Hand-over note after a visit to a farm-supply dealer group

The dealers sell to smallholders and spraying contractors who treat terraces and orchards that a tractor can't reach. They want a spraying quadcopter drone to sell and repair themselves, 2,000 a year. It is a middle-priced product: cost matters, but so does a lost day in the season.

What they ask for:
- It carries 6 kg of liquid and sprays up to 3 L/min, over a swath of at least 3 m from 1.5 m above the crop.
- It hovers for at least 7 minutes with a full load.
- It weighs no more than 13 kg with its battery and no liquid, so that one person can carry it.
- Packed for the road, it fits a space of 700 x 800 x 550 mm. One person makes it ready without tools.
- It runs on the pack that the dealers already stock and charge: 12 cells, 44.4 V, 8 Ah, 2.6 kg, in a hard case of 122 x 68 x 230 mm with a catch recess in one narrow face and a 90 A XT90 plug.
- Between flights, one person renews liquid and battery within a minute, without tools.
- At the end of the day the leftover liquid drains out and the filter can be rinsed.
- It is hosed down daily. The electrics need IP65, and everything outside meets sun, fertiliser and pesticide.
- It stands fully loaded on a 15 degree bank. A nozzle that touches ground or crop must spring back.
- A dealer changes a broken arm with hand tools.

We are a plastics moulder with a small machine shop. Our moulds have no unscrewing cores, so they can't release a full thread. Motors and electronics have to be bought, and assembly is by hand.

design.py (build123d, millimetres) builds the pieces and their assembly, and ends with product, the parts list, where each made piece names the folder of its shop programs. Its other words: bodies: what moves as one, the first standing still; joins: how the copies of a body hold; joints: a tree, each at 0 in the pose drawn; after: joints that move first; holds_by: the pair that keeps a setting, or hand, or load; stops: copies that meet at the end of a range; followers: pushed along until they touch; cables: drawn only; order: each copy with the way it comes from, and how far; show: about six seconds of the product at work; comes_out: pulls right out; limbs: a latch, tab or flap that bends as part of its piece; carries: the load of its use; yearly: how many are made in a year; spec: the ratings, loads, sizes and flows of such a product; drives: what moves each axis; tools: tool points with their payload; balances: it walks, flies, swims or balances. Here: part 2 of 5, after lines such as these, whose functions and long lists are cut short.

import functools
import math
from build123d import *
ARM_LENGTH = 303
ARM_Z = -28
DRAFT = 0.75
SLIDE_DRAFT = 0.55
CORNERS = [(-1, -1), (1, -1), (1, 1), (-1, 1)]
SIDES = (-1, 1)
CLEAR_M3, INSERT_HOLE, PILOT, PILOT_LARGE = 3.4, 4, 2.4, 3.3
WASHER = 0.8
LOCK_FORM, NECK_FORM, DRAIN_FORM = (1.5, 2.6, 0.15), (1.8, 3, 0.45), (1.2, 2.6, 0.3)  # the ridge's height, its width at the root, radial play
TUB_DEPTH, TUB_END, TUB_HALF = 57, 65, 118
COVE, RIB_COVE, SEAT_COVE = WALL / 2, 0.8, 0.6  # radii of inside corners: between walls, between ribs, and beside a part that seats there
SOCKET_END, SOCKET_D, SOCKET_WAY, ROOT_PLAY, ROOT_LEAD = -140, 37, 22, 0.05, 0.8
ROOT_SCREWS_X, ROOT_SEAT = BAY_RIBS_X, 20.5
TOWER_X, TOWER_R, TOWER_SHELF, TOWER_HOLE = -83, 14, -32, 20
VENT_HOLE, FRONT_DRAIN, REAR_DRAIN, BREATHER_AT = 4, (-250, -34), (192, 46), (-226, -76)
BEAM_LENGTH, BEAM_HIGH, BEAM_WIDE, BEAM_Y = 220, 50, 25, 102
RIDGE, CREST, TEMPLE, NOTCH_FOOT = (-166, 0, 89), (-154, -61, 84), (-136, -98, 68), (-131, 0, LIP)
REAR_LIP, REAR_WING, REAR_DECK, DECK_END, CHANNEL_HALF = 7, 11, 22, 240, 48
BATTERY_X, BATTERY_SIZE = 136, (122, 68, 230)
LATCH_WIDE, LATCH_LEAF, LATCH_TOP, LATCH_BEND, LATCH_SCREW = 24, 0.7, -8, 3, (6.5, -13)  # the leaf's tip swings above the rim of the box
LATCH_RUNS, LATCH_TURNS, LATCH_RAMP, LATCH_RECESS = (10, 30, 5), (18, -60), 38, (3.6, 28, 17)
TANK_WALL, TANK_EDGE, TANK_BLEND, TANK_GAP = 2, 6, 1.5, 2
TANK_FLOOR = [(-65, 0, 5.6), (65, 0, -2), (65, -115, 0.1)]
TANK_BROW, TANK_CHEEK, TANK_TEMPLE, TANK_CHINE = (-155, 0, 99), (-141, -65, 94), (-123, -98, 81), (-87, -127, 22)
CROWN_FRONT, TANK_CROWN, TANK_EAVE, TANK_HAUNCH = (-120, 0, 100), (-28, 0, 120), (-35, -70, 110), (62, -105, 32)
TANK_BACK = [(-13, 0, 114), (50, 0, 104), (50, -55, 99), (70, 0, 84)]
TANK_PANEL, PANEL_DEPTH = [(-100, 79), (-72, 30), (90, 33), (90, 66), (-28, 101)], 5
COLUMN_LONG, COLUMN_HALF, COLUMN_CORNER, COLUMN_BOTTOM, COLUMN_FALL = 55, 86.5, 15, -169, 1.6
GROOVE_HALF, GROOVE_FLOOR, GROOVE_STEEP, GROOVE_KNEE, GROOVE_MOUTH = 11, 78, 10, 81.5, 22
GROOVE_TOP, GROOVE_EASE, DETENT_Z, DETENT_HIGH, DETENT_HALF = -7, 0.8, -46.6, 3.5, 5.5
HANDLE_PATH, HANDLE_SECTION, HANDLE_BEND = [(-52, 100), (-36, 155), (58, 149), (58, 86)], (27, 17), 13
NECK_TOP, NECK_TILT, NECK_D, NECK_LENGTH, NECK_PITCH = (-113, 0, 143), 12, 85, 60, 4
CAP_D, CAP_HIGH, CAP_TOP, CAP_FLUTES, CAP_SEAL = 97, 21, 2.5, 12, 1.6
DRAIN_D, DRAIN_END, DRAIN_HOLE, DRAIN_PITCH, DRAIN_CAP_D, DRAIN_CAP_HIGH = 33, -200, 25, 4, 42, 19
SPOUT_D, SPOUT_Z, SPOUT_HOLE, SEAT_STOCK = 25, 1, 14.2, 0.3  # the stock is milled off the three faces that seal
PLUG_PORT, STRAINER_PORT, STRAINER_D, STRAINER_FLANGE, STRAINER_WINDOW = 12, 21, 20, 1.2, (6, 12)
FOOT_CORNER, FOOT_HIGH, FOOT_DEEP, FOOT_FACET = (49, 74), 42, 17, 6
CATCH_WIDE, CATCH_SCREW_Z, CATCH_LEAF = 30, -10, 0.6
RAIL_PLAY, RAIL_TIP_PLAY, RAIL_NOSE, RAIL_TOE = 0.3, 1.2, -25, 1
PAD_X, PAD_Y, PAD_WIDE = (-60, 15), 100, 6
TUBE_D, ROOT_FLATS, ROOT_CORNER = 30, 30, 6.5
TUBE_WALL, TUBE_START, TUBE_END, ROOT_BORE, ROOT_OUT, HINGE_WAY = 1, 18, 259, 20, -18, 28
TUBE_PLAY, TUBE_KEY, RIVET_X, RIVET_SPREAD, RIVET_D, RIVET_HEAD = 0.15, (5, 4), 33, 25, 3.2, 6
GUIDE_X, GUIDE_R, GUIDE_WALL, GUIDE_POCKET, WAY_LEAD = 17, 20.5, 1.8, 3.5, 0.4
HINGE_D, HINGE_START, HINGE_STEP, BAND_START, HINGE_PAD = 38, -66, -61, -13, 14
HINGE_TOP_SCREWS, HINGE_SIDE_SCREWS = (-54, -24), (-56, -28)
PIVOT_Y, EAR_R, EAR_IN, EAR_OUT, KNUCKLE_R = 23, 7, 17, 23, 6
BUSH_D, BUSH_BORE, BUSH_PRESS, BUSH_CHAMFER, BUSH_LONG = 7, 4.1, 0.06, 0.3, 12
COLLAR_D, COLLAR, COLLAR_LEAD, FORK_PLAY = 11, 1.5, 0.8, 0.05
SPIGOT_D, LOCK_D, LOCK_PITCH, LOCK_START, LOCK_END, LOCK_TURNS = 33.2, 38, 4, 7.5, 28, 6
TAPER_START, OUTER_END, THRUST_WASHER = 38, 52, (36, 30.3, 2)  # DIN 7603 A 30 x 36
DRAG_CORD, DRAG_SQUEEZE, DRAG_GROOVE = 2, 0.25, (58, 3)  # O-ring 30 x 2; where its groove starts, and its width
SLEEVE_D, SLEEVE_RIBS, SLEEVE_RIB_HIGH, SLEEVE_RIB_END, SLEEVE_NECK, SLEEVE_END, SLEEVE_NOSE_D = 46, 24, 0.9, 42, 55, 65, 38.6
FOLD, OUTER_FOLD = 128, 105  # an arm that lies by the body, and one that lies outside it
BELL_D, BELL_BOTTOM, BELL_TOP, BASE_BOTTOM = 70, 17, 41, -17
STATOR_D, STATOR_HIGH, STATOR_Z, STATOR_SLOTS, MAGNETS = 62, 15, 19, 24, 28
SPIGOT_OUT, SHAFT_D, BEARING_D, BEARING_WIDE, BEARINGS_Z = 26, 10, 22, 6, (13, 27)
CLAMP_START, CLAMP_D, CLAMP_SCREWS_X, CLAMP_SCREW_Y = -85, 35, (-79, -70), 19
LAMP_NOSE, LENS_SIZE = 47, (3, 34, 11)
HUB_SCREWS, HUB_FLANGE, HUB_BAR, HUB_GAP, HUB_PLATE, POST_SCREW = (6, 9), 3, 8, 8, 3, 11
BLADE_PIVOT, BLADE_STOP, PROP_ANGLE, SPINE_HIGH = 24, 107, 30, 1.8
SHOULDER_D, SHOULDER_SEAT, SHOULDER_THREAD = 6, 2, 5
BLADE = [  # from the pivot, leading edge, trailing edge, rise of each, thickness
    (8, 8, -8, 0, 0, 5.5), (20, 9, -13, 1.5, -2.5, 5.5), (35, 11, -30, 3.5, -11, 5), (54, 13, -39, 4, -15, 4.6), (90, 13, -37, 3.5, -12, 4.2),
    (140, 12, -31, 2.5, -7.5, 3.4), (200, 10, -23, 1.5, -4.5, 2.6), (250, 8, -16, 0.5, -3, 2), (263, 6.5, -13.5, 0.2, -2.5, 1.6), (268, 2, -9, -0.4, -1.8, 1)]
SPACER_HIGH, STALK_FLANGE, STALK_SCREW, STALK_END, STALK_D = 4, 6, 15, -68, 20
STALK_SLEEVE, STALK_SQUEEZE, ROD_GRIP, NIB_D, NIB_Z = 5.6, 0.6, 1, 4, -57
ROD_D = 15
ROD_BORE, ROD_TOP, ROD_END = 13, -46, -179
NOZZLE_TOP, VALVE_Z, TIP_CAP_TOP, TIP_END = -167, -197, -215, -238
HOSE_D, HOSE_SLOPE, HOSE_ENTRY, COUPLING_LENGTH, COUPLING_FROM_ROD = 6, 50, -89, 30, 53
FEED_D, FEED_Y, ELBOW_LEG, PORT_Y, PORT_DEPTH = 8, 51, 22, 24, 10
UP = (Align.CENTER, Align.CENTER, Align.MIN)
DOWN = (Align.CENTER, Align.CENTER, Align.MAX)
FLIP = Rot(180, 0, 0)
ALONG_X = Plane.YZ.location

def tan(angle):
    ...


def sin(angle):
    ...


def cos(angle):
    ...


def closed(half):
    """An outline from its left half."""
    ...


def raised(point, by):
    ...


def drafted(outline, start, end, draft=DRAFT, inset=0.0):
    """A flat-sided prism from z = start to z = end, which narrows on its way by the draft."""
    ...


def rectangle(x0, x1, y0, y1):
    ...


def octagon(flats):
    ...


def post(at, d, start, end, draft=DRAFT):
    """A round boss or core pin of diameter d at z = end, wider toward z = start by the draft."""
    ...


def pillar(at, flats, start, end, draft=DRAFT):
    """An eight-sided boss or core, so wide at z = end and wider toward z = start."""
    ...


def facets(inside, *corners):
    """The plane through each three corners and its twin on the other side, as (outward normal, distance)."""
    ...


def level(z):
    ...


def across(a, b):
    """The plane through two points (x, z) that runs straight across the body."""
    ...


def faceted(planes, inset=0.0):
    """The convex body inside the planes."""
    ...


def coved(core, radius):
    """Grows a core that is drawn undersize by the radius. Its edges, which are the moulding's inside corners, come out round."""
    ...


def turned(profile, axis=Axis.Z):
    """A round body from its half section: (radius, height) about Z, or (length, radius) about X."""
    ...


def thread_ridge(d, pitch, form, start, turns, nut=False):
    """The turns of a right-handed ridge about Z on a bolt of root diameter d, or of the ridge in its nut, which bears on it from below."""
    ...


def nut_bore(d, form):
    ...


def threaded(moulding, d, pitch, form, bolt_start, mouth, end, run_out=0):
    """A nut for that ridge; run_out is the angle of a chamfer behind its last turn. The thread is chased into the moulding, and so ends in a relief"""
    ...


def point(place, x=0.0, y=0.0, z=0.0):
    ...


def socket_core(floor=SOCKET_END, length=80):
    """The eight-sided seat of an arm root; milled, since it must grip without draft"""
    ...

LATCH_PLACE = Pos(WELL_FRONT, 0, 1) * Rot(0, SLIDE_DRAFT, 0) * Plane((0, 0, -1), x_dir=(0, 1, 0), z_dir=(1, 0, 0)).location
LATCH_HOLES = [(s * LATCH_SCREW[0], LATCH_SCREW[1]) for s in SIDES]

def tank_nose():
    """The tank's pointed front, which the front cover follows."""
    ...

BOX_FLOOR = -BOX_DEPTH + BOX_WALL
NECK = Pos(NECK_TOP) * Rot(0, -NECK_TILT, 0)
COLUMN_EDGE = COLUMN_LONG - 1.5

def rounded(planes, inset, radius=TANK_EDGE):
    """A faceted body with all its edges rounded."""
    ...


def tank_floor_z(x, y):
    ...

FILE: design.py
@functools.cache
def tank_body(inset=0.0):
    """The tank as a solid; with an inset, the room in it."""
    inside = (-30, 0, 50)
    nose = [(n, d - TANK_GAP) for n, d in facets(inside, *tank_nose())]
    flank = (TANK_CHINE, TANK_HAUNCH, TANK_EAVE)
    ridge, rear, rear_side, tail = TANK_BACK
    chamber = nose + facets(inside, TANK_FLOOR, flank, (TANK_CHINE, TANK_HAUNCH, (-89, -119, 7)), (TANK_TEMPLE, TANK_CHINE, (-98, -116, 12)),
                            (TANK_BROW, TANK_CHEEK, raised(RIDGE, 1)), (TANK_CHEEK, TANK_TEMPLE, raised(TEMPLE, 2)), (TANK_BROW, TANK_CHEEK, ridge),
                            (TANK_CHEEK, TANK_TEMPLE, raised(TANK_EAVE, -5)))
    back = facets(inside, (ridge, rear, rear_side), (rear, rear_side, tail), ((63.5, 0, 2), (71, 0, 78), (61, -105, 2)))
    crown = facets((-60, 0, 90), (CROWN_FRONT, TANK_CROWN, TANK_EAVE), (TANK_CROWN, (-14, 0, 106), TANK_EAVE), (TANK_EAVE, (-115, -76, 90), (-35, -80, 92)),
                   across((-125, 0), (-125, 1)), level(70))
    corner = [(COLUMN_EDGE, COLUMN_CORNER - COLUMN_HALF), (COLUMN_EDGE - COLUMN_CORNER, -COLUMN_HALF)]
    sides = [((e * a[0], a[1], 0), (e * b[0], b[1], 0), (e * a[0], a[1], 1)) for e in SIDES for a, b in (((COLUMN_LONG, 0), corner[0]), corner)]
    column = facets((0, 0, -50), *sides, ((0, -COLUMN_HALF, 0), (1, -COLUMN_HALF, 0), (0, -COLUMN_HALF, 1)), level(30),
                    ((0, 0, COLUMN_BOTTOM - COLUMN_FALL), (1, 0, COLUMN_BOTTOM - COLUMN_FALL), (0, -COLUMN_HALF, COLUMN_BOTTOM)))
    normal, distance = facets(inside, flank)[0]
    side_plane = Plane(normal * distance, z_dir=normal)
    panel = [tuple(side_plane.to_local_coords(Vector(x, (distance - normal.X * x - normal.Z * z) / normal.Y, z)))[:2] for x, z in TANK_PANEL]
    panel = drafted(panel, 3, -PANEL_DEPTH - inset, 56, -3 * tan(56) - inset / cos(56)).moved(side_plane.location)
    with BuildPart() as groove:
        # Steep flanks by the floor guide the tank; the wide mouth finds the rails from anywhere in the bay
        knee = (GROOVE_HALF + (GROOVE_KNEE - GROOVE_FLOOR) * tan(GROOVE_STEEP), -GROOVE_KNEE)
        ends = [(Vector(0, sin(25), cos(25)), GROOVE_TOP * cos(25) - GROOVE_FLOOR * sin(25)), (Vector(0, 0, -1), 20 - COLUMN_BOTTOM), (Vector(0, -1, 0), COLUMN_HALF + 2)]
        eased = [(Vector(s, 1, 0).normalized(), (GROOVE_HALF - GROOVE_EASE - GROOVE_FLOOR) * cos(45)) for s in SIDES]
        for x, y, floor, corners in ((GROOVE_HALF, -GROOVE_FLOOR, GROOVE_FLOOR, eased), (GROOVE_MOUTH, -COLUMN_HALF, GROOVE_KNEE - 1, [])):
            flanks = [facets((0, -COLUMN_HALF, 0), ((s * knee[0], knee[1], 0), (s * knee[0], knee[1], 1), (s * x, y, 0)))[0] for s in SIDES]
            add(faceted([*flanks, *ends, *corners, (Vector(0, 1, 0), -floor)], -inset))
        crest = -GROOVE_FLOOR - DETENT_HIGH
        slopes = [((0, crest, DETENT_Z), (1, crest, DETENT_Z), (0, crest + 10, DETENT_Z + s * 15)) for s in SIDES]
        slopes += [((s * DETENT_HALF, -GROOVE_FLOOR, 0), (s * DETENT_HALF, -GROOVE_FLOOR, 1), (s * (DETENT_HALF - 2.5), crest, 0)) for s in SIDES]
        add(faceted(facets((0, -GROOVE_FLOOR, DETENT_Z), *slopes)[:4] + [(Vector(0, 1, 0), 8 - GROOVE_FLOOR)], inset), mode=Mode.SUBTRACT)
    with BuildPart() as handle:
        with BuildLine(Plane.XZ) as path:
            FilletPolyline(*HANDLE_PATH, radius=HANDLE_BEND)
        with BuildSketch(Plane(path.line @ 0, x_dir=(0, 1, 0), z_dir=path.line % 0)):
            RectangleRounded(HANDLE_SECTION[0] - 2 * inset, HANDLE_SECTION[1] - 2 * inset, 7 - inset)
        sweep()
    seat = max(inset - SEAT_STOCK, 0)
    spout = post((TOWER_X, 0), SPOUT_D - 2 * inset, 14, SPOUT_Z + seat, 8)
    with BuildPart() as body:
        add([rounded(chamber + back, inset), rounded(crown, inset)])
        for limb in (rounded(column, inset), handle.part, post((0, 0), NECK_D - 2 * inset, -NECK_LENGTH, -seat, 0).moved(NECK), spout):
            trunk = body.part
            add(limb)
            fillet(new_edges(trunk, limb, combined=body.part), TANK_BLEND + inset)
        add([panel, panel.mirror(Plane.XZ), groove.part, groove.part.mirror(Plane.XZ)], mode=Mode.SUBTRACT)
        add(turned([(0, DRAIN_END + seat), (DRAIN_D / 2 - inset, DRAIN_END + seat), (DRAIN_D / 2 - inset, COLUMN_BOTTOM - 13 + inset / 2),
                    (40 - inset * 1.5, COLUMN_BOTTOM + 2 + inset / 8), (40 - inset * 1.5, COLUMN_BOTTOM + 8), (0, COLUMN_BOTTOM + 8)]))
    return body.part


FILLER_HOLE, NECK_THREAD, NECK_TURNS, NECK_HOLLOW = 78, -11.5, 2, (0.4, 1.4, 0)
DRAIN_NECK = Pos(0, 0, DRAIN_END) * FLIP


def tank_outside():
    with BuildPart() as tank:
        add(tank_body())
        for neck, d, pitch, form in ((NECK, NECK_D, NECK_PITCH, NECK_FORM), (DRAIN_NECK, DRAIN_D, DRAIN_PITCH, DRAIN_FORM)):
            add([turn.moved(neck) for turn in thread_ridge(d, pitch, form, NECK_THREAD, NECK_TURNS)])
    return tank.part


@functools.cache
def make_tank():
    with BuildPart() as tank:
        add(tank_outside())
        add(tank_body(TANK_WALL), mode=Mode.SUBTRACT)
        # The blown wall sinks a little behind the filler's thread
        add([turn.moved(NECK) for turn in thread_ridge(NECK_D - 2 * TANK_WALL, NECK_PITCH, NECK_HOLLOW, NECK_THREAD, NECK_TURNS)], mode=Mode.SUBTRACT)
        with Locations(NECK):
            Hole(FILLER_HOLE / 2, 5)
        with Locations((0, 0, DRAIN_END)):
            Hole(DRAIN_HOLE / 2, 5)
        with Locations((TOWER_X, 0, SPOUT_Z)):
            Hole(SPOUT_HOLE / 2, 5)
    return tank.part


CAP_RELIEF_END, CAP_RUN_OUT = CAP_SEAL - 0.3, 30
DRAIN_CAP_FLOOR = CAP_SEAL + STRAINER_FLANGE
CAP_MOUTH, DRAIN_CAP_MOUTH = CAP_SEAL + CAP_TOP - CAP_HIGH, DRAIN_CAP_FLOOR + CAP_TOP - DRAIN_CAP_HIGH


def filler_cap_moulding():
    """Origin on the neck's rim."""
    top = CAP_SEAL + CAP_TOP
    with BuildPart() as cap:
        add(turned([(0, top - CAP_HIGH), (CAP_D / 2, top - CAP_HIGH), (CAP_D / 2 - 0.4, top - 1.5), (CAP_D / 2 - 2, top), (0, top)]))
        add([post((CAP_D / 2 + 15.4, 0), 34, top + 1, top - CAP_HIGH - 1).rotate(Axis.Z, 360 * (k + 0.5) / CAP_FLUTES) for k in range(CAP_FLUTES)], mode=Mode.SUBTRACT)
        add(post((0, 0), NECK_D + 0.3, -CAP_HIGH, CAP_SEAL), mode=Mode.SUBTRACT)
        # Three sunk fields round the vent
        with BuildSketch(Plane.XY.offset(top)):
            Circle(CAP_D / 2 - 7)
            Circle(17, mode=Mode.SUBTRACT)
            with PolarLocations(28, 3, start_angle=0):
                Trapezoid(22, 32, 80, rotation=90, mode=Mode.SUBTRACT)
            Circle(10)
            Circle(8.5, mode=Mode.SUBTRACT)
        extrude(amount=-0.7, mode=Mode.SUBTRACT)
        Hole(VENT_HOLE / 2)
    return cap.part


def make_filler_cap():
    return threaded(filler_cap_moulding(), NECK_D, NECK_PITCH, NECK_FORM, NECK_THREAD, CAP_MOUTH, CAP_RELIEF_END, CAP_RUN_OUT)


def make_vent_valve():
    """A duckbill that opens one way: it lets air into the tank, and water out of a tub. Origin on the face that its flange lies on."""
    r = VENT_HOLE / 2
    return turned([(1, 0.8), (r + 1.5, 0.8), (r + 1.5, 0), (r, 0), (r, -CAP_TOP), (r + 0.6, -CAP_TOP), (r - 0.2, -CAP_TOP - 2), (0.8, -CAP_TOP - 7), (0.2, -CAP_TOP - 7), (1, -CAP_TOP - 2)])


def washer(outside, bore, thick):
    with BuildPart() as ring:
        with BuildSketch():
            Circle(outside / 2)
            Circle(bore / 2, mode=Mode.SUBTRACT)
        extrude(amount=thick)
    return ring.part


SEAL_THICK, SEAL_GRIP, DRAIN_SEAL_BORE = 2.5, 1, 26  # closed-cell foam, which a hand squeezes by a third


def make_filler_seal():
    return washer(nut_bore(NECK_D, NECK_FORM) + SEAL_GRIP, FILLER_HOLE, SEAL_THICK)


def make_drain_seal():
    return washer(nut_bore(DRAIN_D, DRAIN_FORM) + SEAL_GRIP, DRAIN_SEAL_BORE, SEAL_THICK)


def drain_cap_moulding():
    """Origin on the neck's rim, mouth down."""
    top = DRAIN_CAP_FLOOR + CAP_TOP
    with BuildPart() as cap:
        add(turned([(0, top - DRAIN_CAP_HIGH), (DRAIN_CAP_D / 2 - 0.5, top - DRAIN_CAP_HIGH), (DRAIN_CAP_D / 2 - 0.8, top - 1), (DRAIN_CAP_D / 2 - 1.8, top), (0, top)]))
        add([pillar((DRAIN_CAP_D / 2 - 1, 0), 3, top - DRAIN_CAP_HIGH, top - 2).rotate(Axis.Z, 30 * k) for k in range(12)])
        add(post((0, 0), DRAIN_D, -DRAIN_CAP_HIGH, DRAIN_CAP_FLOOR), mode=Mode.SUBTRACT)
    return cap.part


def make_drain_cap():
    return threaded(drain_cap_moulding(), DRAIN_D, DRAIN_PITCH, DRAIN_FORM, NECK_THREAD, DRAIN_CAP_MOUTH, CAP_RELIEF_END)


def make_strainer():
    """Its closed flange lies under the drain cap's washer and swivels there. So it comes out with the cap, to be rinsed, and leaves the drain open.
    The mesh in its windows is left out"""
    r, flange, top = STRAINER_D / 2, DRAIN_D / 2 - 0.3, STRAINER_PORT + PORT_DEPTH
    with BuildPart() as strainer:
        add(turned([(0, -DRAIN_CAP_FLOOR), (flange, -DRAIN_CAP_FLOOR), (flange, -CAP_SEAL), (r, -CAP_SEAL), (r, 16), (6, 19), (6, top),
                    (FEED_D / 2, top), (FEED_D / 2, STRAINER_PORT), (2.5, STRAINER_PORT), (2.5, 18), (r - 1.2, 15), (r - 1.2, -CAP_SEAL), (0, -CAP_SEAL)]))
        with Locations(*(Pos(0, 0, 2.5) * Rot(0, 0, 60 * k) for k in range(3))):
            Box(2 * STRAINER_D, *STRAINER_WINDOW, align=UP, mode=Mode.SUBTRACT)
    return strainer.part


FOOT_WALL = 2.6


def foot_place(end, side):
    """The foot's top lies on the column's sloping floor."""
    (x, y), fall = FOOT_CORNER, COLUMN_FALL / COLUMN_HALF
    up, out = Vector(0, -side * fall, 1), Vector(end, side, fall)
    return Plane((end * x, side * y, COLUMN_BOTTOM - (COLUMN_HALF - y) * fall), x_dir=out, z_dir=up).location * Rot(0, DRAFT, 0)


def foot_planes(inside):
    """The wings, the facet that blunts their corner toward the sole, and the ends; of the foot or of the room in it."""
    wall, rise = FOOT_WALL * inside, tan(DRAFT)
    planes = facets((-FOOT_DEEP, 0, -20), ((0, 0, 0), (-1, 1, 0), (0, 0, 1)), across((0, -1), (-FOOT_FACET, -FOOT_HIGH)))
    ends = [across((0, -wall), (1, -wall + (-rise if inside else rise))), across((0, -FOOT_HIGH - 4 * wall), (1, rise - FOOT_HIGH - 4 * wall)), across((-FOOT_DEEP - wall, 0), (-FOOT_DEEP - wall, 1))]
    return [(normal, distance - wall) for normal, distance in planes] + facets((-FOOT_DEEP + 1, 0, -20), *ends)


def make_tank_foot():
    """An angle under one corner of the column; X points out of the corner."""
    with BuildPart() as foot:
        add(faceted(foot_planes(False)))
        add(faceted(foot_planes(True)), mode=Mode.SUBTRACT)
    return foot.part


CATCH_LIP, CATCH_TAB = 6, 2
CATCH_PLATE, CATCH_PLAY = 2.6, 0.2
BEAM_TOP, BEAM_BOTTOM = ARM_Z + BEAM_HIGH / 2, ARM_Z - BEAM_HIGH / 2

def make_tank_pad():
    """The rubber wedge on a beam that the tank's sloping shoulder lies on."""
    with BuildPart() as pad:
        with BuildSketch(Plane.XZ):
            Polygon(*((x, BEAM_TOP) for x in PAD_X), *((x, tank_floor_z(x, PAD_Y)) for x in PAD_X[::-1]), align=None)
        extrude(amount=PAD_WIDE / 2, both=True)
    return pad.part


def make_tank_catch():
    """Origin on the beam's inner face at deck height; Z points at the tank, Y up."""
    with BuildPart() as catch:
        add(drafted(rectangle(-CATCH_WIDE / 2, CATCH_WIDE / 2, BEAM_BOTTOM - CATCH_PLATE, BEAM_TOP + CATCH_TAB), 0, CATCH_PLATE))
        # A tab on the beam and a lip under it keep it from turning
        add(drafted(rectangle(-CATCH_WIDE / 2, CATCH_WIDE / 2, BEAM_TOP + CATCH_PLAY, BEAM_TOP + CATCH_TAB), 0, -CATCH_LIP, SLIDE_DRAFT))
        add(drafted(rectangle(-CATCH_WIDE / 2, CATCH_WIDE / 2, BEAM_BOTTOM - CATCH_PLATE, BEAM_BOTTOM), 0, -CATCH_LIP, SLIDE_DRAFT))
        fillet(catch.edges().filter_by(Axis.X).filter_by(lambda edge: edge.is_interior), COVE)
        # Rails that guide the column's groove and keep the spring from turning; their noses rise and widen to steer the tank in
        tip, inner = BEAM_Y - BEAM_WIDE / 2 - GROOVE_FLOOR - RAIL_TIP_PLAY, SPRING_WIDE / 2 + 0.2 + RIB_COVE
        outer, nose = GROOVE_HALF + RAIL_TIP_PLAY * tan(GROOVE_STEEP) - RAIL_PLAY, BEAM_TOP - 5
        rail = drafted(rectangle(inner, outer, BEAM_BOTTOM - 1, nose), tip, 1, -DRAFT)
        rail = rail.split(Plane((0, nose, CATCH_PLATE + RAIL_TOE), z_dir=(0, tip - CATCH_PLATE - RAIL_TOE, nose - RAIL_NOSE)), Keep.BOTTOM)
        rail = rail.split(Plane((inner + 1.4, nose, tip), z_dir=(nose - RAIL_NOSE, outer - inner - 1.4, 0.5)), Keep.BOTTOM)
        # A core that lies round the rail gives it a radius at its foot
        blank = rectangle(inner - 1.5, outer + 1.5, BEAM_BOTTOM - 2.3, nose + 1.5)
        room = drafted(blank, CATCH_PLATE + RIB_COVE, tip + 3, 0, -2).cut(rail.offset_3d([], RIB_COVE, kind=Kind.INTERSECTION))
        rail = drafted(blank, 1, tip + 1, 0).cut(*coved(room, RIB_COVE))
        add([rail, rail.mirror(Plane.YZ)])
        with Locations((0, CATCH_SCREW_Z, CATCH_PLATE)):
            Hole(CLEAR_M3 / 2, CATCH_PLATE + 0.01)
    return catch.part


SPRING_WIDE, SPRING_TOP, SPRING_BEND = 14, -5, 2.5
SPRING_RUNS, SPRING_TURNS = (9.5, 27, 4), (15, -57)


def leaf_spring(wide, thick, top, bend, runs, turns, holes):
    """A strip that hangs from its screws on z = 0, rises to a knee and falls again."""
    at, heading, middle = Vector(0, top, thick / 2), 0, bend + thick / 2
    toward = lambda angle: Vector(0, -cos(angle), sin(angle))
    with BuildPart() as spring:
        with BuildLine():
            for run, turn in zip(runs, (*turns, 0)):
                at = Line(at, at + toward(heading) * run) @ 1
                if turn:
                    at = TangentArc(at, at + toward(heading + turn / 2) * 2 * middle * sin(abs(turn) / 2), tangent=toward(heading)) @ 1
                heading += turn
        with BuildSketch(Plane((0, top, thick / 2), x_dir=(1, 0, 0), z_dir=toward(0))):
            Rectangle(wide, thick)
        sweep()
        with Locations(*holes):
            Hole(CLEAR_M3 / 2)
    return spring.part


CATCH_SPRING = (SPRING_WIDE, CATCH_LEAF, SPRING_TOP, SPRING_BEND, SPRING_RUNS, SPRING_TURNS, [(0, CATCH_SCREW_Z)])
BATTERY_LATCH = (LATCH_WIDE, LATCH_LEAF, LATCH_TOP, LATCH_BEND, LATCH_RUNS, LATCH_TURNS, LATCH_HOLES)


def make_catch_spring():
    """The leaf whose knee snaps over the ridge in the tank's groove."""
    return leaf_spring(*CATCH_SPRING)


def make_battery_latch():
    """Its knee drops into the pack's recess and presses the pack down and against the rear guides; it lets go at about 60 N over the pack's weight."""
    return leaf_spring(*BATTERY_LATCH)


# The battery's second hold: a pin across its top, in two brackets under the front deck screws
PIN_D, PIN_LONG, PIN_KNOB, PIN_GAP = 6, 84, (12, 22), 0.5
BRACE_WIDE, BRACE_THICK, BRACE_FOOT, BRACE_BEND, BRACE_RUN = 18, 1.5, 3.7, 1.5, 7
BRACE_FACE = BRACE_RUN + BRACE_BEND - BRACE_FOOT  # from the screw's axis to the upright
PIN_HIGH = BOX_FLOOR - TUB_DEPTH + BATTERY_SIZE[2] + PIN_GAP + PIN_D / 2 - REAR_DECK


def make_pin_bracket():
    """Origin on the rear cover under the screw; the upright stands toward -Y, beside the battery. The channel's wall keeps the foot from turning."""
    with BuildPart() as bracket:
        add(leaf_spring(BRACE_WIDE, BRACE_THICK, BRACE_FOOT, BRACE_BEND, (BRACE_RUN, PIN_HIGH + 4), (90,), [(0, 0)]))
        with Locations(Pos(0, 0, PIN_HIGH) * Rot(90, 0, 0)):
            Hole(PIN_D / 2 + 0.1)
    return bracket.part


def make_battery_pin():
    """Its knob bears on z = 0. The sprung balls near its tip and its cord are left out"""
    r, (knob, high) = PIN_D / 2, PIN_KNOB
    return turned([(0, -PIN_LONG), (r - 1, -PIN_LONG), (r, 1 - PIN_LONG), (r, 0), (knob / 2, 0), (knob / 2, high - 1), (knob / 2 - 1, high), (0, high)])


def latch_contact():
    """Where the latch's knee bears on the ramp of the pack's recess: x and z from the middle of the pack's underside."""
    rise, middle = LATCH_TURNS[0], LATCH_BEND + LATCH_LEAF / 2
    down = LATCH_RUNS[0] + LATCH_RUNS[1] * cos(rise) + 2 * middle * sin(rise)
    out = LATCH_LEAF / 2 + LATCH_RUNS[1] * sin(rise) + middle * (1 - 2 * cos(rise))
    x, _, z = point(LATCH_PLACE, 0, LATCH_TOP - down, out)
    return x + (LATCH_BEND + LATCH_LEAF) * cos(LATCH_RAMP) - BATTERY_X, z - (LATCH_BEND + LATCH_LEAF) * sin(LATCH_RAMP) + TUB_DEPTH - BOX_FLOOR


def root_holes():
    """Tapped M3 holes of the arm root: station along it, and turn about it from the top."""
    return [(x, 0) for x in ROOT_SCREWS_X] + [(x, turn) for x in HINGE_TOP_SCREWS for turn in (0, 180)] + [(x, turn) for x in HINGE_SIDE_SCREWS for turn in (90, 270)]


def make_arm_root():
    with BuildPart() as root:
        with BuildSketch(Plane.YZ.offset(SOCKET_END)) as section:
            RegularPolygon(ROOT_FLATS / 2, 8, major_radius=False, rotation=22.5)
            fillet(section.vertices(), ROOT_CORNER)
            Circle(ROOT_BORE / 2, mode=Mode.SUBTRACT)
        extrude(amount=ROOT_OUT - SOCKET_END)
        chamfer([edge for face in root.faces().filter_by(Axis.X) for edge in face.outer_wire().edges()], ROOT_LEAD)
        with Locations(*(Pos(x, 0, 0) * Rot(turn, 0, 0) * Pos(0, 0, ROOT_FLATS / 2) for x, turn in root_holes())):
            Hole(1.5, 6)
    return root.part


HARNESS_D, HARNESS_Z, HOSE_Z, BUNG_LONG, BUNG_GRIP, BUNG_FLANGE = 8, -4.5, 4.5, 6, 0.8, 1.2
BUNG_FACE = SOCKET_END - BUNG_FLANGE


def make_root_bung():
    """Closes the root's inner end. Its tapered holes wipe harness and hose, which slide through as the arm folds. The knife cut that lets them in is left out"""
    r = (ROOT_BORE + BUNG_GRIP) / 2
    with BuildPart() as bung:
        add(turned([(BUNG_FACE, 0), (BUNG_FACE, r + 0.4), (SOCKET_END, r + 0.4), (SOCKET_END, r), (SOCKET_END + BUNG_LONG - 1, r), (SOCKET_END + BUNG_LONG, r - 0.6), (SOCKET_END + BUNG_LONG, 0)], Axis.X))
        add([post((0, z), d, SOCKET_END + BUNG_LONG, BUNG_FACE, 2.5).moved(ALONG_X) for z, d in ((HARNESS_Z, HARNESS_D), (HOSE_Z, HOSE_D))], mode=Mode.SUBTRACT)
    return bung.part


HINGE_SEAT = HINGE_D / 2 - 0.6
HINGE_GAP, CELL_COVE, SPIGOT_CHAMFER = 0.25, 0.5, 0.4


def hinge_screw_places():
    return [Pos(x, 0, 0) * Rot(turn, 0, 0) * Pos(0, 0, HINGE_SEAT) for x, turn in root_holes() if x > HINGE_START]


# The folding half's ridge is set outward, clear of the sleeve's flank. So the sleeve pulls on the fixed half's thread alone,
# pushes through the thrust washer on the folding half's flat end, and clamps the butt faces together. With the thread greased, 5 N m by hand
# give 700 to 900 N, which hold the butt shut to 11 to 15 N m; loaded hover asks 10.6. Beyond that the flanks, 1.35 deep, carry the arm without play
LOCK_THREAD, LOCK_RIDGES, LOCK_RELIEF, LOCK_PHASE = LOCK_START + 1.8, 4, 0.35, 70
KNUCKLE_HIGH = EAR_IN - FORK_PLAY - COLLAR
RIVET_SEAT = LOCK_D / 2 - 0.3
# The rivets stand on the pivot's side, where their tails lie behind the guide and clear of harness and hose
RIVET_PLACES = [Pos(RIVET_X, 0, 0) * Rot(s * RIVET_SPREAD - 90, 0, 0) * Pos(0, 0, RIVET_SEAT) for s in SIDES]


def lock_thread(shift=0.0):
    """It begins and ends in the gap between the halves, where its ends hold neither in its mould."""
    return [turn.moved(ALONG_X * Pos(0, 0, LOCK_PITCH * LOCK_PHASE / 360) * Rot(0, 0, LOCK_PHASE)) for turn in thread_ridge(LOCK_D, LOCK_PITCH, LOCK_FORM, LOCK_THREAD + shift, LOCK_RIDGES)]


def guide_drum(way, inset=0.0):
    return post((way * GUIDE_X, PIVOT_Y), 2 * (GUIDE_R - inset), -HINGE_WAY, HINGE_WAY, 0)


def line_way(way, d):
    """The rooms in a hinge half's bore. A curved wall on the pivot's side, cored from behind, carries harness and hose round the fold at three diameters' radius."""
    r, back = d / 2, TUBE_START + 1
    mouth = r + GUIDE_X * tan(DRAFT)
    room = lambda *profile: turned([(way * x, radius) for x, radius in ((profile[0][0], 0), *profile, (profile[-1][0], 0))], Axis.X)
    nose = post((way * GUIDE_X, PIVOT_Y - GUIDE_R + GUIDE_WALL / 2), GUIDE_WALL, -HINGE_WAY, HINGE_WAY, 0)
    return [room((-0.5, mouth + WAY_LEAD + 0.5), (WAY_LEAD, mouth), (GUIDE_X, r)).cut(guide_drum(way)),
            room((GUIDE_POCKET, r - (GUIDE_X - GUIDE_POCKET) * tan(DRAFT)), (GUIDE_X, r)) & guide_drum(way, GUIDE_WALL),
            room((GUIDE_X, r), (back, r + (back - GUIDE_X) * tan(DRAFT))).cut(nose)]


def root_seat():
    """As moulded, with stock for the mill."""
    with BuildPart() as seat:
        with BuildSketch(Plane.YZ.offset(HINGE_START - 1)) as section:
            Polygon(*octagon(ROOT_FLATS - 0.8 + 2 * (ROOT_OUT - HINGE_START + 1) * tan(SLIDE_DRAFT)), align=None)
            fillet(section.vertices(), ROOT_CORNER + 1)
        extrude(amount=ROOT_OUT - HINGE_START + 1, taper=SLIDE_DRAFT)
    return seat.part


def hinge_cell(outline, mouth, floor):
    """A pocket between a hinge's ribs."""
    return coved(drafted(outline, mouth, floor + math.copysign(CELL_COVE, mouth - floor), inset=CELL_COVE), CELL_COVE)[0]


def inner_hinge_moulding():
    """The fixed half: socket for the root, two ears, one half of the lock thread, and a guide for the lines."""
    side = HINGE_D / 2
    ear = [(BAND_START, -12), (-0.6, -12), (-0.6, -5), (2, 8), *((EAR_R * cos(a), PIVOT_Y + EAR_R * sin(a)) for a in range(-15, 136, 30)), (BAND_START, 17)]
    with BuildPart() as hinge:
        add(turned([(HINGE_START, 0), (HINGE_START, side - 0.7), (HINGE_STEP, side - 0.6), (HINGE_STEP + 0.2, side), (-HINGE_GAP, side), (-HINGE_GAP, 0)], Axis.X))
        band = drafted(closed([(side, 0), (side - 0.2, -EAR_IN - 1), (8, -EAR_IN - 2), (-12, -EAR_OUT), (-side - 2, -13), (-side - 2.3, 0)]), BAND_START - 2, 0, 0).moved(ALONG_X)
        behind = drafted(rectangle(HINGE_STEP, BAND_START - 0.2 - COVE, -30, 30), 0, 30, -SLIDE_DRAFT).cut(post((0, 0), HINGE_D + 2 * COVE, HINGE_START, 0, 0).moved(ALONG_X))
        band = (band & drafted(rectangle(HINGE_STEP, -HINGE_GAP, -30, 30), 0, 30, SLIDE_DRAFT)).cut(*coved(behind, COVE))
        add([band, band.mirror(Plane.XY)])
        bore = SPIGOT_D / 2 + 0.1
        # The half shell thickens toward its root, and carries the butt face at x = 0
        shell = turned([(-1, 12), (-1, side + 0.9), (0.5, side + 0.9), (LOCK_START - 1, LOCK_D / 2), (LOCK_END - 0.8, LOCK_D / 2), (LOCK_END, LOCK_D / 2 - 0.6), (LOCK_END, bore),
                        (0, bore - LOCK_END * tan(SLIDE_DRAFT)), (0, 12)], Axis.X)
        shell = shell.fillet(SEAT_COVE, shell.edges().filter_by_position(Axis.X, -0.01, 0.01).filter_by(GeomType.CIRCLE).sort_by(SortBy.RADIUS)[-1:])
        add(shell.fuse(*lock_thread()).split(Plane.XZ.offset(HINGE_GAP)))
        add(post((0, PIVOT_Y), 2 * KNUCKLE_R + 0.8, -EAR_IN, EAR_IN, 0), mode=Mode.SUBTRACT)
        for way in SIDES:
            add(drafted(ear, way * EAR_IN, way * EAR_OUT))
            # Pockets between the ear's ribs
            for pocket in ([(-11, 15), (-11, 8), (-6.3, 16), (-7.3, 17.5)], [(-10.5, 5), (-7, 5), (-3, 15.5), (-4.3, 16)], [(-5, 5), (-0.5, 5), (0.5, 15), (-1.2, 15)], rectangle(-11, -2.3, -10, 3)):
                add(hinge_cell(pocket, way * (EAR_OUT + 0.1), way * (EAR_OUT - 5.5)), mode=Mode.SUBTRACT)
            # Flat pad for the screws, with its round boss
            add(drafted(rectangle(HINGE_STEP + 1, BAND_START - 3, -HINGE_PAD / 2, HINGE_PAD / 2), way * 16, way * (side + 0.1), 3))
            add(post(((HINGE_TOP_SCREWS[0] + HINGE_TOP_SCREWS[1]) / 2, 0), 11, way * 16, way * (side + 0.6), 3))
        # Cored grid in the band, on both sides
        rows = [(-5.3, 4.5, 16.2), (0.8, 4.5, 16.2)]
        cells = [(z, high, side + 3, floor) for z, high, floor in rows] + [(z, 5, -side - 1, -11.8) for z in (-15.8, 10.8)] + [(z, 3.2, -side - 1, -15.4) for z in (-9.2, 6)]
        add([hinge_cell(rectangle(x, x + 3.6, z, z + high), mouth, floor).moved(Plane.XZ.location) for x in (-11.2, -5.8) for z, high, mouth, floor in cells], mode=Mode.SUBTRACT)
        for way in SIDES:
            lattice = [([(-10.1, 11.8), (-6.7, 8.4), (-3.3, 11.8), (-6.7, 15.2)], 13)]
            lattice += [([(x, z), (x + dx, z), (x, z + dz)], floor) for x, dx in ((-11.4, 3.2), (-2, -3.2)) for z, dz, floor in ((7, 3.2, 14.5), (16.6, -3.2, 9.5))]
            add([hinge_cell([(x, way * z) for x, z in cell], side + 3, floor).moved(Plane.XZ.location) for cell, floor in lattice], mode=Mode.SUBTRACT)
        lead_in = drafted(octagon(ROOT_FLATS + 2 * ROOT_LEAD), HINGE_START - 0.1, HINGE_START + 3, 30).moved(ALONG_X)
        add([root_seat(), lead_in, *line_way(-1, HINGE_WAY)], mode=Mode.SUBTRACT)
        add([post((0, 0), 6.4, 3, 0, 5).moved(place) for place in hinge_screw_places()], mode=Mode.SUBTRACT)
    return hinge.part


def make_inner_hinge():
    with BuildPart() as hinge:
        add(inner_hinge_moulding())
        add(socket_core(ROOT_OUT, HINGE_START - ROOT_OUT - 1), mode=Mode.SUBTRACT)
        with Locations(*hinge_screw_places()):
            Hole(CLEAR_M3 / 2, 5)
        with Locations((0, PIVOT_Y, 0)):
            Hole(BUSH_BORE / 2)
    return hinge.part


def outer_hinge_moulding():
    """The half that folds: socket for the tube, knuckle, the other half of the lock thread, a guide for the lines, and the flat end that the sleeve draws on."""
    high = KNUCKLE_HIGH
    # The dog meets the fixed half's side when the arm is folded; pushed harder, the drive unit lands on the other tub
    dog = [(x * cos(FOLD) + (y - PIVOT_Y) * sin(FOLD), PIVOT_Y - x * sin(FOLD) + (y - PIVOT_Y) * cos(FOLD)) for x, y in rectangle(-10, -3.5, HINGE_D / 2, HINGE_D / 2 + 3.5)]
    with BuildPart() as hinge:
        tip = SPIGOT_D / 2 - LOCK_END * tan(SLIDE_DRAFT)
        add(turned([(0, 0), (0, tip - SPIGOT_CHAMFER), (SPIGOT_CHAMFER, tip), (LOCK_END + HINGE_GAP, SPIGOT_D / 2), (LOCK_END + HINGE_GAP + 0.1, LOCK_D / 2 - 0.3), (TAPER_START, LOCK_D / 2 - 0.3),
                    (OUTER_END, THRUST_WASHER[0] / 2), (OUTER_END, 0)], Axis.X))
        add(post((0, 0), LOCK_D, 2.6, LOCK_END + 1, 0).moved(ALONG_X).fuse(*lock_thread(LOCK_RELIEF)).split(Plane.XZ.offset(-HINGE_GAP), Keep.BOTTOM))
        for way in SIDES:
            add(post((0, PIVOT_Y), 2 * KNUCKLE_R - 0.4, 0, way * high))
            add(drafted([(0, 2), (4.6, 2), (4.6, PIVOT_Y - 1), (0, PIVOT_Y - 1)], 0, way * (high - 0.4), SLIDE_DRAFT))
            add(drafted(dog, 0, way * 8))
        # The tube's seat as moulded, with stock for the mill, and its lead-in
        add([post((0, 0), TUBE_D - 0.9, OUTER_END + 1, TUBE_START, 0.51).moved(ALONG_X), post((0, 0), TUBE_D - 0.4, OUTER_END + 0.2, OUTER_END - 1.4, 30).moved(ALONG_X)], mode=Mode.SUBTRACT)
        add(line_way(1, HINGE_WAY - 1), mode=Mode.SUBTRACT)
        for way in SIDES:
            add([post((0, PIVOT_Y), BUSH_D - 1, way * (high + 1), -way * 0.01), post((0, PIVOT_Y), BUSH_D - 1, way * (high + 1), way * (high - 1), 45)], mode=Mode.SUBTRACT)
    return hinge.part


def make_outer_hinge():
    with BuildPart() as hinge:
        add(outer_hinge_moulding())
        add(post((0, 0), TUBE_D + TUBE_PLAY, OUTER_END + 1, TUBE_START, 0).moved(ALONG_X), mode=Mode.SUBTRACT)
        with Locations((0, PIVOT_Y, 0)):
            Hole(BUSH_D / 2)
        with Locations(*RIVET_PLACES):
            CounterSinkHole(RIVET_D / 2 + 0.05, RIVET_HEAD / 2, 6, 90)
    return hinge.part


def make_tube_rivet():
    """As set, under the lock sleeve. It clocks the tube, and holds it if the bond fails."""
    r, head, grip = RIVET_D / 2, RIVET_HEAD / 2, RIVET_SEAT - TUBE_D / 2 + TUBE_WALL + 0.15
    return turned([(0.9, -0.2), (head - 0.2, -0.2), (r, r - head), (r, -grip), (r + 0.6, -grip), (r + 0.6, -grip - 1.2), (r - 0.3, -grip - 2.2), (0, -grip - 2.2), (0, -2), (0.9, -2)])


def make_pivot_bush():
    """Pressed into each end of the knuckle. The collars' chamfers lead it between the ears, which the locknut draws onto them to set the fold's friction to 1.2 N m."""
    with BuildPart() as bush:
        Cylinder((BUSH_D + BUSH_PRESS) / 2, BUSH_LONG, align=DOWN)
        Cylinder(COLLAR_D / 2, COLLAR, align=DOWN)
        chamfer(bush.edges().filter_by(GeomType.CIRCLE).sort_by(Axis.Z)[0], BUSH_CHAMFER)
        chamfer(bush.edges().filter_by(GeomType.CIRCLE).sort_by(Axis.Z)[-1], COLLAR_LEAD)
        Hole(BUSH_BORE / 2)
    return bush.part


SLEEVE_RELIEF_END, SLEEVE_SHOULDER = TAPER_START + 1, OUTER_END + THRUST_WASHER[2]
SLEEVE_BORE, DRAG_GROOVE_D = TUBE_D + 0.6, TUBE_D + 2 * (DRAG_CORD - DRAG_SQUEEZE)


def lock_sleeve_moulding():
    """Along Z, at its stations on the arm."""
    r, nose, bore, throat = SLEEVE_D / 2, SLEEVE_NOSE_D / 2, SLEEVE_BORE / 2, LOCK_D / 2 - 0.25
    with BuildPart() as sleeve:
        add(turned([(throat + (TAPER_START - LOCK_START) * tan(SLIDE_DRAFT), LOCK_START), (r, LOCK_START), (r - 0.35, SLEEVE_RIB_END), (nose + 1.1, SLEEVE_NECK), (nose, SLEEVE_NECK + 0.5),
                    (nose - 0.2, SLEEVE_END - 1), (nose - 1.2, SLEEVE_END), (bore, SLEEVE_END), (bore + (SLEEVE_END - SLEEVE_SHOULDER) * tan(SLIDE_DRAFT), SLEEVE_SHOULDER),
                    (THRUST_WASHER[0] / 2 + 0.15, SLEEVE_SHOULDER), (throat, TAPER_START + 4)]))
        add([drafted(rectangle(r - 2, r + SLEEVE_RIB_HIGH, -1.6, 1.6), LOCK_START, SLEEVE_RIB_END).rotate(Axis.Z, 360 * k / SLEEVE_RIBS) for k in range(SLEEVE_RIBS)])
    return sleeve.part


def make_lock_sleeve():
    with BuildPart() as sleeve:
        add(threaded(lock_sleeve_moulding(), LOCK_D, LOCK_PITCH, LOCK_FORM, LOCK_THREAD, LOCK_START, SLEEVE_RELIEF_END))
        add(post((0, 0), DRAG_GROOVE_D, DRAG_GROOVE[0], sum(DRAG_GROOVE), 0), mode=Mode.SUBTRACT)
    return sleeve.part


def make_thrust_washer():
    return washer(*THRUST_WASHER)


def make_drag_ring():
    """Drawn free. It grips the tube with about 0.5 N m, so that vibration can't turn the sleeve back, and keeps spray from the thread."""
    with BuildPart() as ring:
        Torus((TUBE_D + DRAG_GROOVE_D) / 4, DRAG_CORD / 2)
    return ring.part


HOSE_AXIS = Pos(0, 0, HOSE_ENTRY) * Rot(0, HOSE_SLOPE - 90, 0)
HOSE_HOLE = 9


def make_arm_tube():
    with BuildPart() as tube:
        with BuildSketch(Plane.YZ.offset(TUBE_START)):
            Circle(TUBE_D / 2)
            Circle(TUBE_D / 2 - TUBE_WALL, mode=Mode.SUBTRACT)
        extrude(amount=TUBE_END - TUBE_START)
        add(post((0, 0), HOSE_HOLE, 70, 112, 0).moved(Pos(ARM_LENGTH, 0, 0) * HOSE_AXIS), mode=Mode.SUBTRACT)
        with Locations(*RIVET_PLACES, *(FLIP * place for place in RIVET_PLACES)):  # a pair for each hand of hinge
            Hole(RIVET_D / 2 + 0.05, 8)
        with Locations((TUBE_END, 0, TUBE_D / 2)):  # notch for the drive unit's key
            Box(2 * TUBE_KEY[0] + 1, TUBE_KEY[1] + 0.1, 6, mode=Mode.SUBTRACT)
    return tube.part


CLAMP_LUG = 4.5
DRIVER_Z, BELL_GAP = -9, 1


def make_motor_base():
    r, tube_end = BELL_D / 2, TUBE_END - ARM_LENGTH
    with BuildPart() as base:
        add(turned([(0, BASE_BOTTOM), (r - 5, BASE_BOTTOM), (r, BASE_BOTTOM + 6), (r, 3.6), (r - 0.5, 4), (r, 4.4), (r, BELL_BOTTOM - BELL_GAP), (SPIGOT_OUT / 2, BELL_BOTTOM - BELL_GAP),
                    (SPIGOT_OUT / 2, BEARINGS_Z[1] + BEARING_WIDE), (0, BEARINGS_Z[1] + BEARING_WIDE)]))
        # Cooling fins round the underside
        with BuildSketch(Plane.XY.offset(BASE_BOTTOM)):
            with Locations(*((x, s * 32) for x in range(-24, 25, 6) for s in SIDES)):
                Rectangle(3, 24)
            Circle(r - 7, mode=Mode.SUBTRACT)
        extrude(amount=12, mode=Mode.SUBTRACT)
        # Nose for the lamp
        add(faceted(facets((35, 0, 0), across((28, 0), (28, 1)), across((LAMP_NOSE, 0), (LAMP_NOSE, 1)), across((r - 1, 13), (LAMP_NOSE, 3)), level(13), level(BASE_BOTTOM + 2),
                           ((28, -22, 0), (LAMP_NOSE, -19, 0), (28, -22, 1)), ((28, -22, 6), (LAMP_NOSE, -19, -1), (28, -15, 14)))))
        # Clamp with its ribs, lugs and slit
        with Locations(ALONG_X * Pos(0, 0, CLAMP_START)):
            Cylinder(CLAMP_D / 2 - 0.5, -CLAMP_START - r + 6, align=UP)
        with Locations(*(ALONG_X * Pos(0, 0, x) for x in range(CLAMP_START, -36, 5))):
            Cylinder(CLAMP_D / 2 + 1.2, 2.4, align=UP)
        with Locations((CLAMP_START + 2, 0, 0)):
            Box(-CLAMP_START - r + 4, 12, CLAMP_D + 1, align=(Align.MIN, Align.CENTER, Align.CENTER))
        # The clamp steps down under the bell's skirt
        with BuildSketch(Plane.XY.offset(BELL_BOTTOM - BELL_GAP)):
            Circle(r + BELL_GAP)
            Circle(SPIGOT_OUT / 2 + BELL_GAP, mode=Mode.SUBTRACT)
        extrude(amount=BELL_TOP - BELL_BOTTOM, mode=Mode.SUBTRACT)
        with BuildSketch(Plane.XY.offset(CLAMP_LUG)):
            with Locations(*((x, 0) for x in CLAMP_SCREWS_X)):
                SlotCenterToCenter(2 * CLAMP_SCREW_Y, 7.4, rotation=90)
        extrude(amount=-2 * CLAMP_LUG - 2)
        with Locations(*((x, s * CLAMP_SCREW_Y, CLAMP_LUG) for x in CLAMP_SCREWS_X for s in SIDES)):
            Cylinder(3.1, 20, align=UP, mode=Mode.SUBTRACT)
            Hole(1.5, 12)
            Hole(CLEAR_M3 / 2, CLAMP_LUG)
        with Locations((CLAMP_START, 0, 0)):
            Box(2 * 34, 60, 1.2, mode=Mode.SUBTRACT)
        add([post((0, 0), TUBE_D, CLAMP_START - 1, tube_end, 0).moved(ALONG_X), post((0, 0), 20, tube_end - 1, -20, 0).moved(ALONG_X)], mode=Mode.SUBTRACT)
        add(post((0, 0), HOSE_HOLE, 70, 112, 0).moved(HOSE_AXIS), mode=Mode.SUBTRACT)
        with Locations((tube_end, 0, TUBE_D / 2)):  # the key that sets the rotor's axis upright
            Box(2 * TUBE_KEY[0], TUBE_KEY[1], 2 * TUBE_WALL + 0.4)
        # Room for the driver, and the bearing seats
        low, high = BEARINGS_Z
        add(turned([(0, DRIVER_Z), (26, DRIVER_Z), (26, -3), (r - 2.5, -3), (r - 2.5, low), (BEARING_D / 2, low), (BEARING_D / 2, low + BEARING_WIDE), (9.8, low + BEARING_WIDE), (9.8, high),
                    (BEARING_D / 2, high), (BEARING_D / 2, high + 10), (0, high + 10)]), mode=Mode.SUBTRACT)
        with Locations(*(Pos(s * STALK_SCREW, 0, BASE_BOTTOM) * FLIP for s in SIDES)):
            Hole(1.5, 7)
    return base.part


def make_motor_driver():
    with BuildPart() as driver:
        Cylinder(25, 1.6, align=UP)
        with Locations((4, 0, 1.6)):
            with GridLocations(8, 26, 3, 2):
                Box(6, 5, 2.3, align=UP)
            Box(8, 8, 1.4, align=UP)
        with Locations((-14, 0, 1.6)):
            with GridLocations(1, 26, 1, 2):
                Cylinder(4, 11, align=UP)
            Box(6, 12, 11, align=UP)
    return driver.part


def make_motor_lamp():
    with BuildPart() as lamp:
        with BuildSketch(Plane.YZ):
            RectangleRounded(*LENS_SIZE[1:], 2)
        extrude(amount=LENS_SIZE[0] - 1)
        with Locations((0, 0, LENS_SIZE[2] / 2 - 1)):
            Box(1.2, LENS_SIZE[1] + 4, 1.6, align=(Align.MIN, Align.CENTER, Align.CENTER))
        with Locations(*((LENS_SIZE[0] - 1, y, 0) for y in (-8, 0, 8))):
            Cone(3, 2, 1, rotation=(0, 90, 0), align=UP)
    return lamp.part


def make_stator():
    with BuildPart() as stator:
        with BuildSketch():
            Circle(STATOR_D / 2)
            with PolarLocations(25.5, STATOR_SLOTS):
                Trapezoid(5.4, 13, 82.5, rotation=90, mode=Mode.SUBTRACT)
            Circle(SPIGOT_OUT / 2, mode=Mode.SUBTRACT)
        extrude(amount=STATOR_HIGH)
    return stator.part


def make_winding():
    """The end turns on one face of the stator."""
    with BuildPart() as winding:
        with BuildSketch():
            Circle(20)
            with PolarLocations(24, STATOR_SLOTS, start_angle=180 / STATOR_SLOTS):
                Rectangle(10, 4.4)
            Circle(17.5, mode=Mode.SUBTRACT)
        extrude(amount=2.4)
    return winding.part


def make_bell():
    r, shaft = BELL_D / 2, SHAFT_D / 2
    seat = BEARINGS_Z[1] + BEARING_WIDE
    with BuildPart() as bell:
        add(turned([(0, BEARINGS_Z[0] - 2), (6.5, BEARINGS_Z[0] - 2), (6.5, BEARINGS_Z[0]), (shaft, BEARINGS_Z[0]), (shaft, seat), (6.5, seat), (6.5, seat + 1), (15, seat + 1), (16, BELL_TOP - 2.5),
                    (r - 1.6, BELL_TOP - 3), (r - 1.6, BELL_BOTTOM), (r, BELL_BOTTOM), (r, BELL_TOP - 4.5), (r - 0.7, BELL_TOP - 4), (r, BELL_TOP - 3.5), (r, BELL_TOP - 1.5), (r - 2, BELL_TOP),
                    (3, BELL_TOP), (3, BELL_TOP + 2), (0, BELL_TOP + 2)]))
        with BuildSketch(Plane.XY.offset(STATOR_Z)):  # magnets
            with PolarLocations(STATOR_D / 2 + 1.6, MAGNETS):
                Rectangle(2.4, 5.4)
        extrude(amount=STATOR_HIGH)
        with Locations(*((e * HUB_SCREWS[0], s * HUB_SCREWS[1], BELL_TOP) for e, s in CORNERS)):
            Hole(1.5, 6)
        with BuildSketch(Plane.XY.offset(BELL_TOP)):
            with GridLocations(9, 44, 3, 2):
                SlotOverall(7, 1.4, rotation=90)
        extrude(amount=-0.8, mode=Mode.SUBTRACT)
    return bell.part


def make_bearing_outer():  # 6900-2RS
    return washer(BEARING_D, 14.2, BEARING_WIDE)


def make_bearing_inner():  # 6900-2RS
    return washer(14, SHAFT_D, BEARING_WIDE)


HUB_LENGTH, HUB_WIDE = 2 * BLADE_PIVOT + 18, 18
SHOULDER_LONG = HUB_PLATE + HUB_GAP + SHOULDER_SEAT


def make_prop_hub():
    with BuildPart() as hub:
        Cylinder(14.5, HUB_FLANGE, align=UP)
        with BuildSketch(Plane.XY.offset(HUB_FLANGE)):
            SlotOverall(HUB_LENGTH, HUB_WIDE)
            with Locations((0, -12), (0, 12)):
                RectangleRounded(20, 13, 3.2, mode=Mode.SUBTRACT)
        extrude(amount=HUB_BAR - HUB_FLANGE)
        with Locations(*((s * POST_SCREW, 0, HUB_BAR) for s in SIDES)):
            Cylinder(3.2, HUB_GAP, align=UP)
        with Locations(*((s * POST_SCREW, 0, HUB_BAR + HUB_GAP) for s in SIDES)):
            Hole(1.5, 8)
        with Locations(*((s * BLADE_PIVOT, 0, HUB_BAR) for s in SIDES)):
            Cylinder(5, SHOULDER_SEAT + SHOULDER_THREAD, align=DOWN)
            CounterBoreHole(2, SHOULDER_D / 2 + 0.01, SHOULDER_SEAT)
        with Locations(*((e * HUB_SCREWS[0], s * HUB_SCREWS[1], HUB_FLANGE) for e, s in CORNERS)):
            Hole(CLEAR_M3 / 2)
        Hole(3.02, 3)
    return hub.part


def make_prop_plate():
    with BuildPart() as plate:
        with BuildSketch():
            SlotOverall(HUB_LENGTH, HUB_WIDE)
            with Locations((0, -12), (0, 12)):
                RectangleRounded(20, 13, 3.2, mode=Mode.SUBTRACT)
        extrude(amount=HUB_PLATE)
        with BuildSketch(Plane.XY.offset(HUB_PLATE)):
            SlotOverall(HUB_LENGTH - 5, 10.6)
        extrude(amount=SPINE_HIGH)
        with Locations(*((s * POST_SCREW, 0, HUB_PLATE + SPINE_HIGH) for s in SIDES)):
            CounterBoreHole(CLEAR_M3 / 2, 3.1, SPINE_HIGH)
        with Locations(*((s * BLADE_PIVOT, 0, HUB_PLATE + SPINE_HIGH) for s in SIDES)):
            CounterBoreHole(SHOULDER_D / 2 + 0.01, 4.4, SPINE_HIGH)
    return plate.part


def make_blade_screw():
    """A shoulder screw of grade 12.9, seated in plate and hub: the blade's pull of 1670 N at full speed bends the plain shoulder to 155 MPa."""
    with BuildPart() as pivot:
        add(screw(4, SHOULDER_LONG + SHOULDER_THREAD, 8.5, SPINE_HIGH, 3))
        Cylinder(SHOULDER_D / 2, SHOULDER_LONG, align=DOWN)
    return pivot.part


def make_blade_washer():
    return washer(12, SHOULDER_D + 0.1, WASHER)

def make_blade_ccw():
    """Origin on the pivot; the leading edge is +Y."""
    root = HUB_GAP - 2 * WASHER
    sections = []
    for x, lead, trail, lead_z, trail_z, thick in BLADE:
        nose, tail = Vector(x, lead, lead_z), Vector(x, trail, trail_z)
        back = [nose + (tail - nose) * u + Vector(0, 0, thick * v) for u, v in ((0.06, 0.3), (0.3, 0.55), (0.65, 0.42))]
        face = [nose + (tail - nose) * u - Vector(0, 0, thick * v) for u, v in ((0.06, 0.22), (0.3, 0.42), (0.65, 0.25))]
        sections.append(Wire([Edge.make_spline([nose, *back, tail], parameters=[0, 0.1, 0.35, 0.68, 1]), Edge.make_spline([tail, *face[::-1], nose], parameters=[0, 0.32, 0.65, 0.9, 1])]))
    with BuildPart() as blade:
        add(Solid.make_loft(sections))
        with BuildSketch():
            Circle(HUB_WIDE / 2)
            Polygon((0, -8.8), (14, -8.8), (32, 2), (14, 8.8), (0, 8.8), align=None)
        extrude(amount=root / 2, both=True)
        Hole(SHOULDER_D / 2 + 0.05)
    return blade.part


def make_blade_cw():
    return mirror(make_blade_ccw(), Plane.XZ)


def stalk_flange():
    with BuildSketch() as outline:
        Circle(STALK_D / 2 + 2)
        SlotCenterToCenter(2 * STALK_SCREW, 10)
    return outline.sketch


def make_stalk_spacer():
    """Its sleeves pass through the stalk's soft flange, so that the screws clamp solid."""
    end = STALK_SQUEEZE - STALK_FLANGE - SPACER_HIGH
    with BuildPart() as spacer:
        extrude(stalk_flange(), amount=-SPACER_HIGH, taper=1)
        add([post((s * STALK_SCREW, 0), STALK_SLEEVE, -1, end) for s in SIDES])
        add([post((s * STALK_SCREW, 0), CLEAR_M3, 1, end - 0.1) for s in SIDES], mode=Mode.SUBTRACT)
        Hole(8)
    return spacer.part


STALK_TOP = BASE_BOTTOM - SPACER_HIGH


def make_stalk():
    """The soft root of a nozzle rod; origin on its top face."""
    with BuildPart() as stalk:
        extrude(stalk_flange(), amount=-STALK_FLANGE, taper=1)
        add(post((0, 0), STALK_D - 0.6, -1, STALK_END - STALK_TOP))
        add([post((0, 0), ROD_D - ROD_GRIP, STALK_END - STALK_TOP - 1, ROD_TOP - STALK_TOP, 0), post((0, 0), 10, 1, ROD_TOP - STALK_TOP + 3, 1)], mode=Mode.SUBTRACT)
        # Nibs that key the rod
        add([post((0, 0), NIB_D - 1, ROD_D / 2, ROD_BORE / 2 - 0.3, 20).moved(Pos(0, 0, NIB_Z - STALK_TOP) * Rot(90 * s, 0, 0)) for s in SIDES])
        with Locations(*((s * STALK_SCREW, 0) for s in SIDES)):
            Hole(STALK_SLEEVE / 2)
    return stalk.part


def make_nozzle_rod():
    with BuildPart() as rod:
        with Locations((0, 0, ROD_END)):
            add(washer(ROD_D, ROD_BORE, ROD_TOP - ROD_END))
        add(post((0, 0), HOSE_HOLE - 1, 2, 30, 0).moved(HOSE_AXIS), mode=Mode.SUBTRACT)
        with Locations(Pos(0, 0, NIB_Z) * Rot(90, 0, 0)):  # for the stalk's nibs
            Hole(NIB_D / 2)
    return rod.part


NOZZLE_NECK, NOZZLE_EAR = 16, (-11.5, NOZZLE_TOP - 4)


def make_nozzle_body():
    """With its anti-drip valve, which points at the body."""
    with BuildPart() as body:
        add(turned([(0, NOZZLE_TOP), (9, NOZZLE_TOP), (9, ROD_END - 2), (12, ROD_END - 2), (12, ROD_END - 5), (NOZZLE_NECK / 2, ROD_END - 6), (NOZZLE_NECK / 2, TIP_CAP_TOP + 2),
                    (10, TIP_CAP_TOP + 2), (10, TIP_CAP_TOP), (NOZZLE_NECK / 2, TIP_CAP_TOP), (NOZZLE_NECK / 2, TIP_CAP_TOP - 12), (0, TIP_CAP_TOP - 12)]))
        with Locations((0, 0, VALVE_Z)):
            add(turned([(10, 0), (9, 7), (5, 11), (-13, 11), (-13, 15), (-15, 16), (-27, 16), (-30, 12), (-38, 6), (-40, 0)], Axis.X))
        with BuildSketch(Plane.XZ):
            Polygon((-15, 0), (-15, 17.5), (-29, 17.5), (-39, 7), (-39, -7), (-29, -17.5), (-15, -17.5), align=None)
        rib = extrude(amount=1.2, both=True, mode=Mode.PRIVATE)
        add([rib.moved(Pos(0, 0, VALVE_Z) * Rot(turn, 0, 0)) for turn in (0, 60, 120)])
        with Locations((NOZZLE_EAR[0] + 1, -1.5, NOZZLE_EAR[1])):
            Box(9, 12, 7)
        with Locations((-12, 0, NOZZLE_TOP)):
            Box(14, 1, 20, mode=Mode.SUBTRACT)
        with Locations(Pos(NOZZLE_EAR[0], 4.5, NOZZLE_EAR[1]) * Rot(-90, 0, 0)):
            Hole(1.5, 13)
            Hole(CLEAR_M3 / 2, 4.5)
        add([post((0, 0), ROD_D, NOZZLE_TOP + 1, ROD_END, 0), post((0, 0), HOSE_D, ROD_END + 1, ROD_END - 10, 0), post((0, 0), 4, ROD_END, TIP_END, 0)], mode=Mode.SUBTRACT)
    return body.part


def make_tip_cap():
    with BuildPart() as cap:
        add(turned([(NOZZLE_NECK / 2, TIP_CAP_TOP), (13, TIP_CAP_TOP), (13, TIP_CAP_TOP - 12), (11, TIP_CAP_TOP - 14), (10, TIP_CAP_TOP - 20), (6, TIP_CAP_TOP - 20), (6, TIP_CAP_TOP - 14),
                    (NOZZLE_NECK / 2, TIP_CAP_TOP - 14)]))
        with BuildSketch(Plane.YZ):
            for s in SIDES:
                Polygon(*[(s * y, TIP_CAP_TOP - z) for y, z in ((10, 1), (14, 1), (18, 8), (17, 20), (10, 20))][::s], align=None)
        extrude(amount=1.5, both=True)
        with Locations(*((s * 12.5, 0, TIP_CAP_TOP - 1) for s in SIDES)):
            Box(4, 5, 11, align=DOWN)
    return cap.part
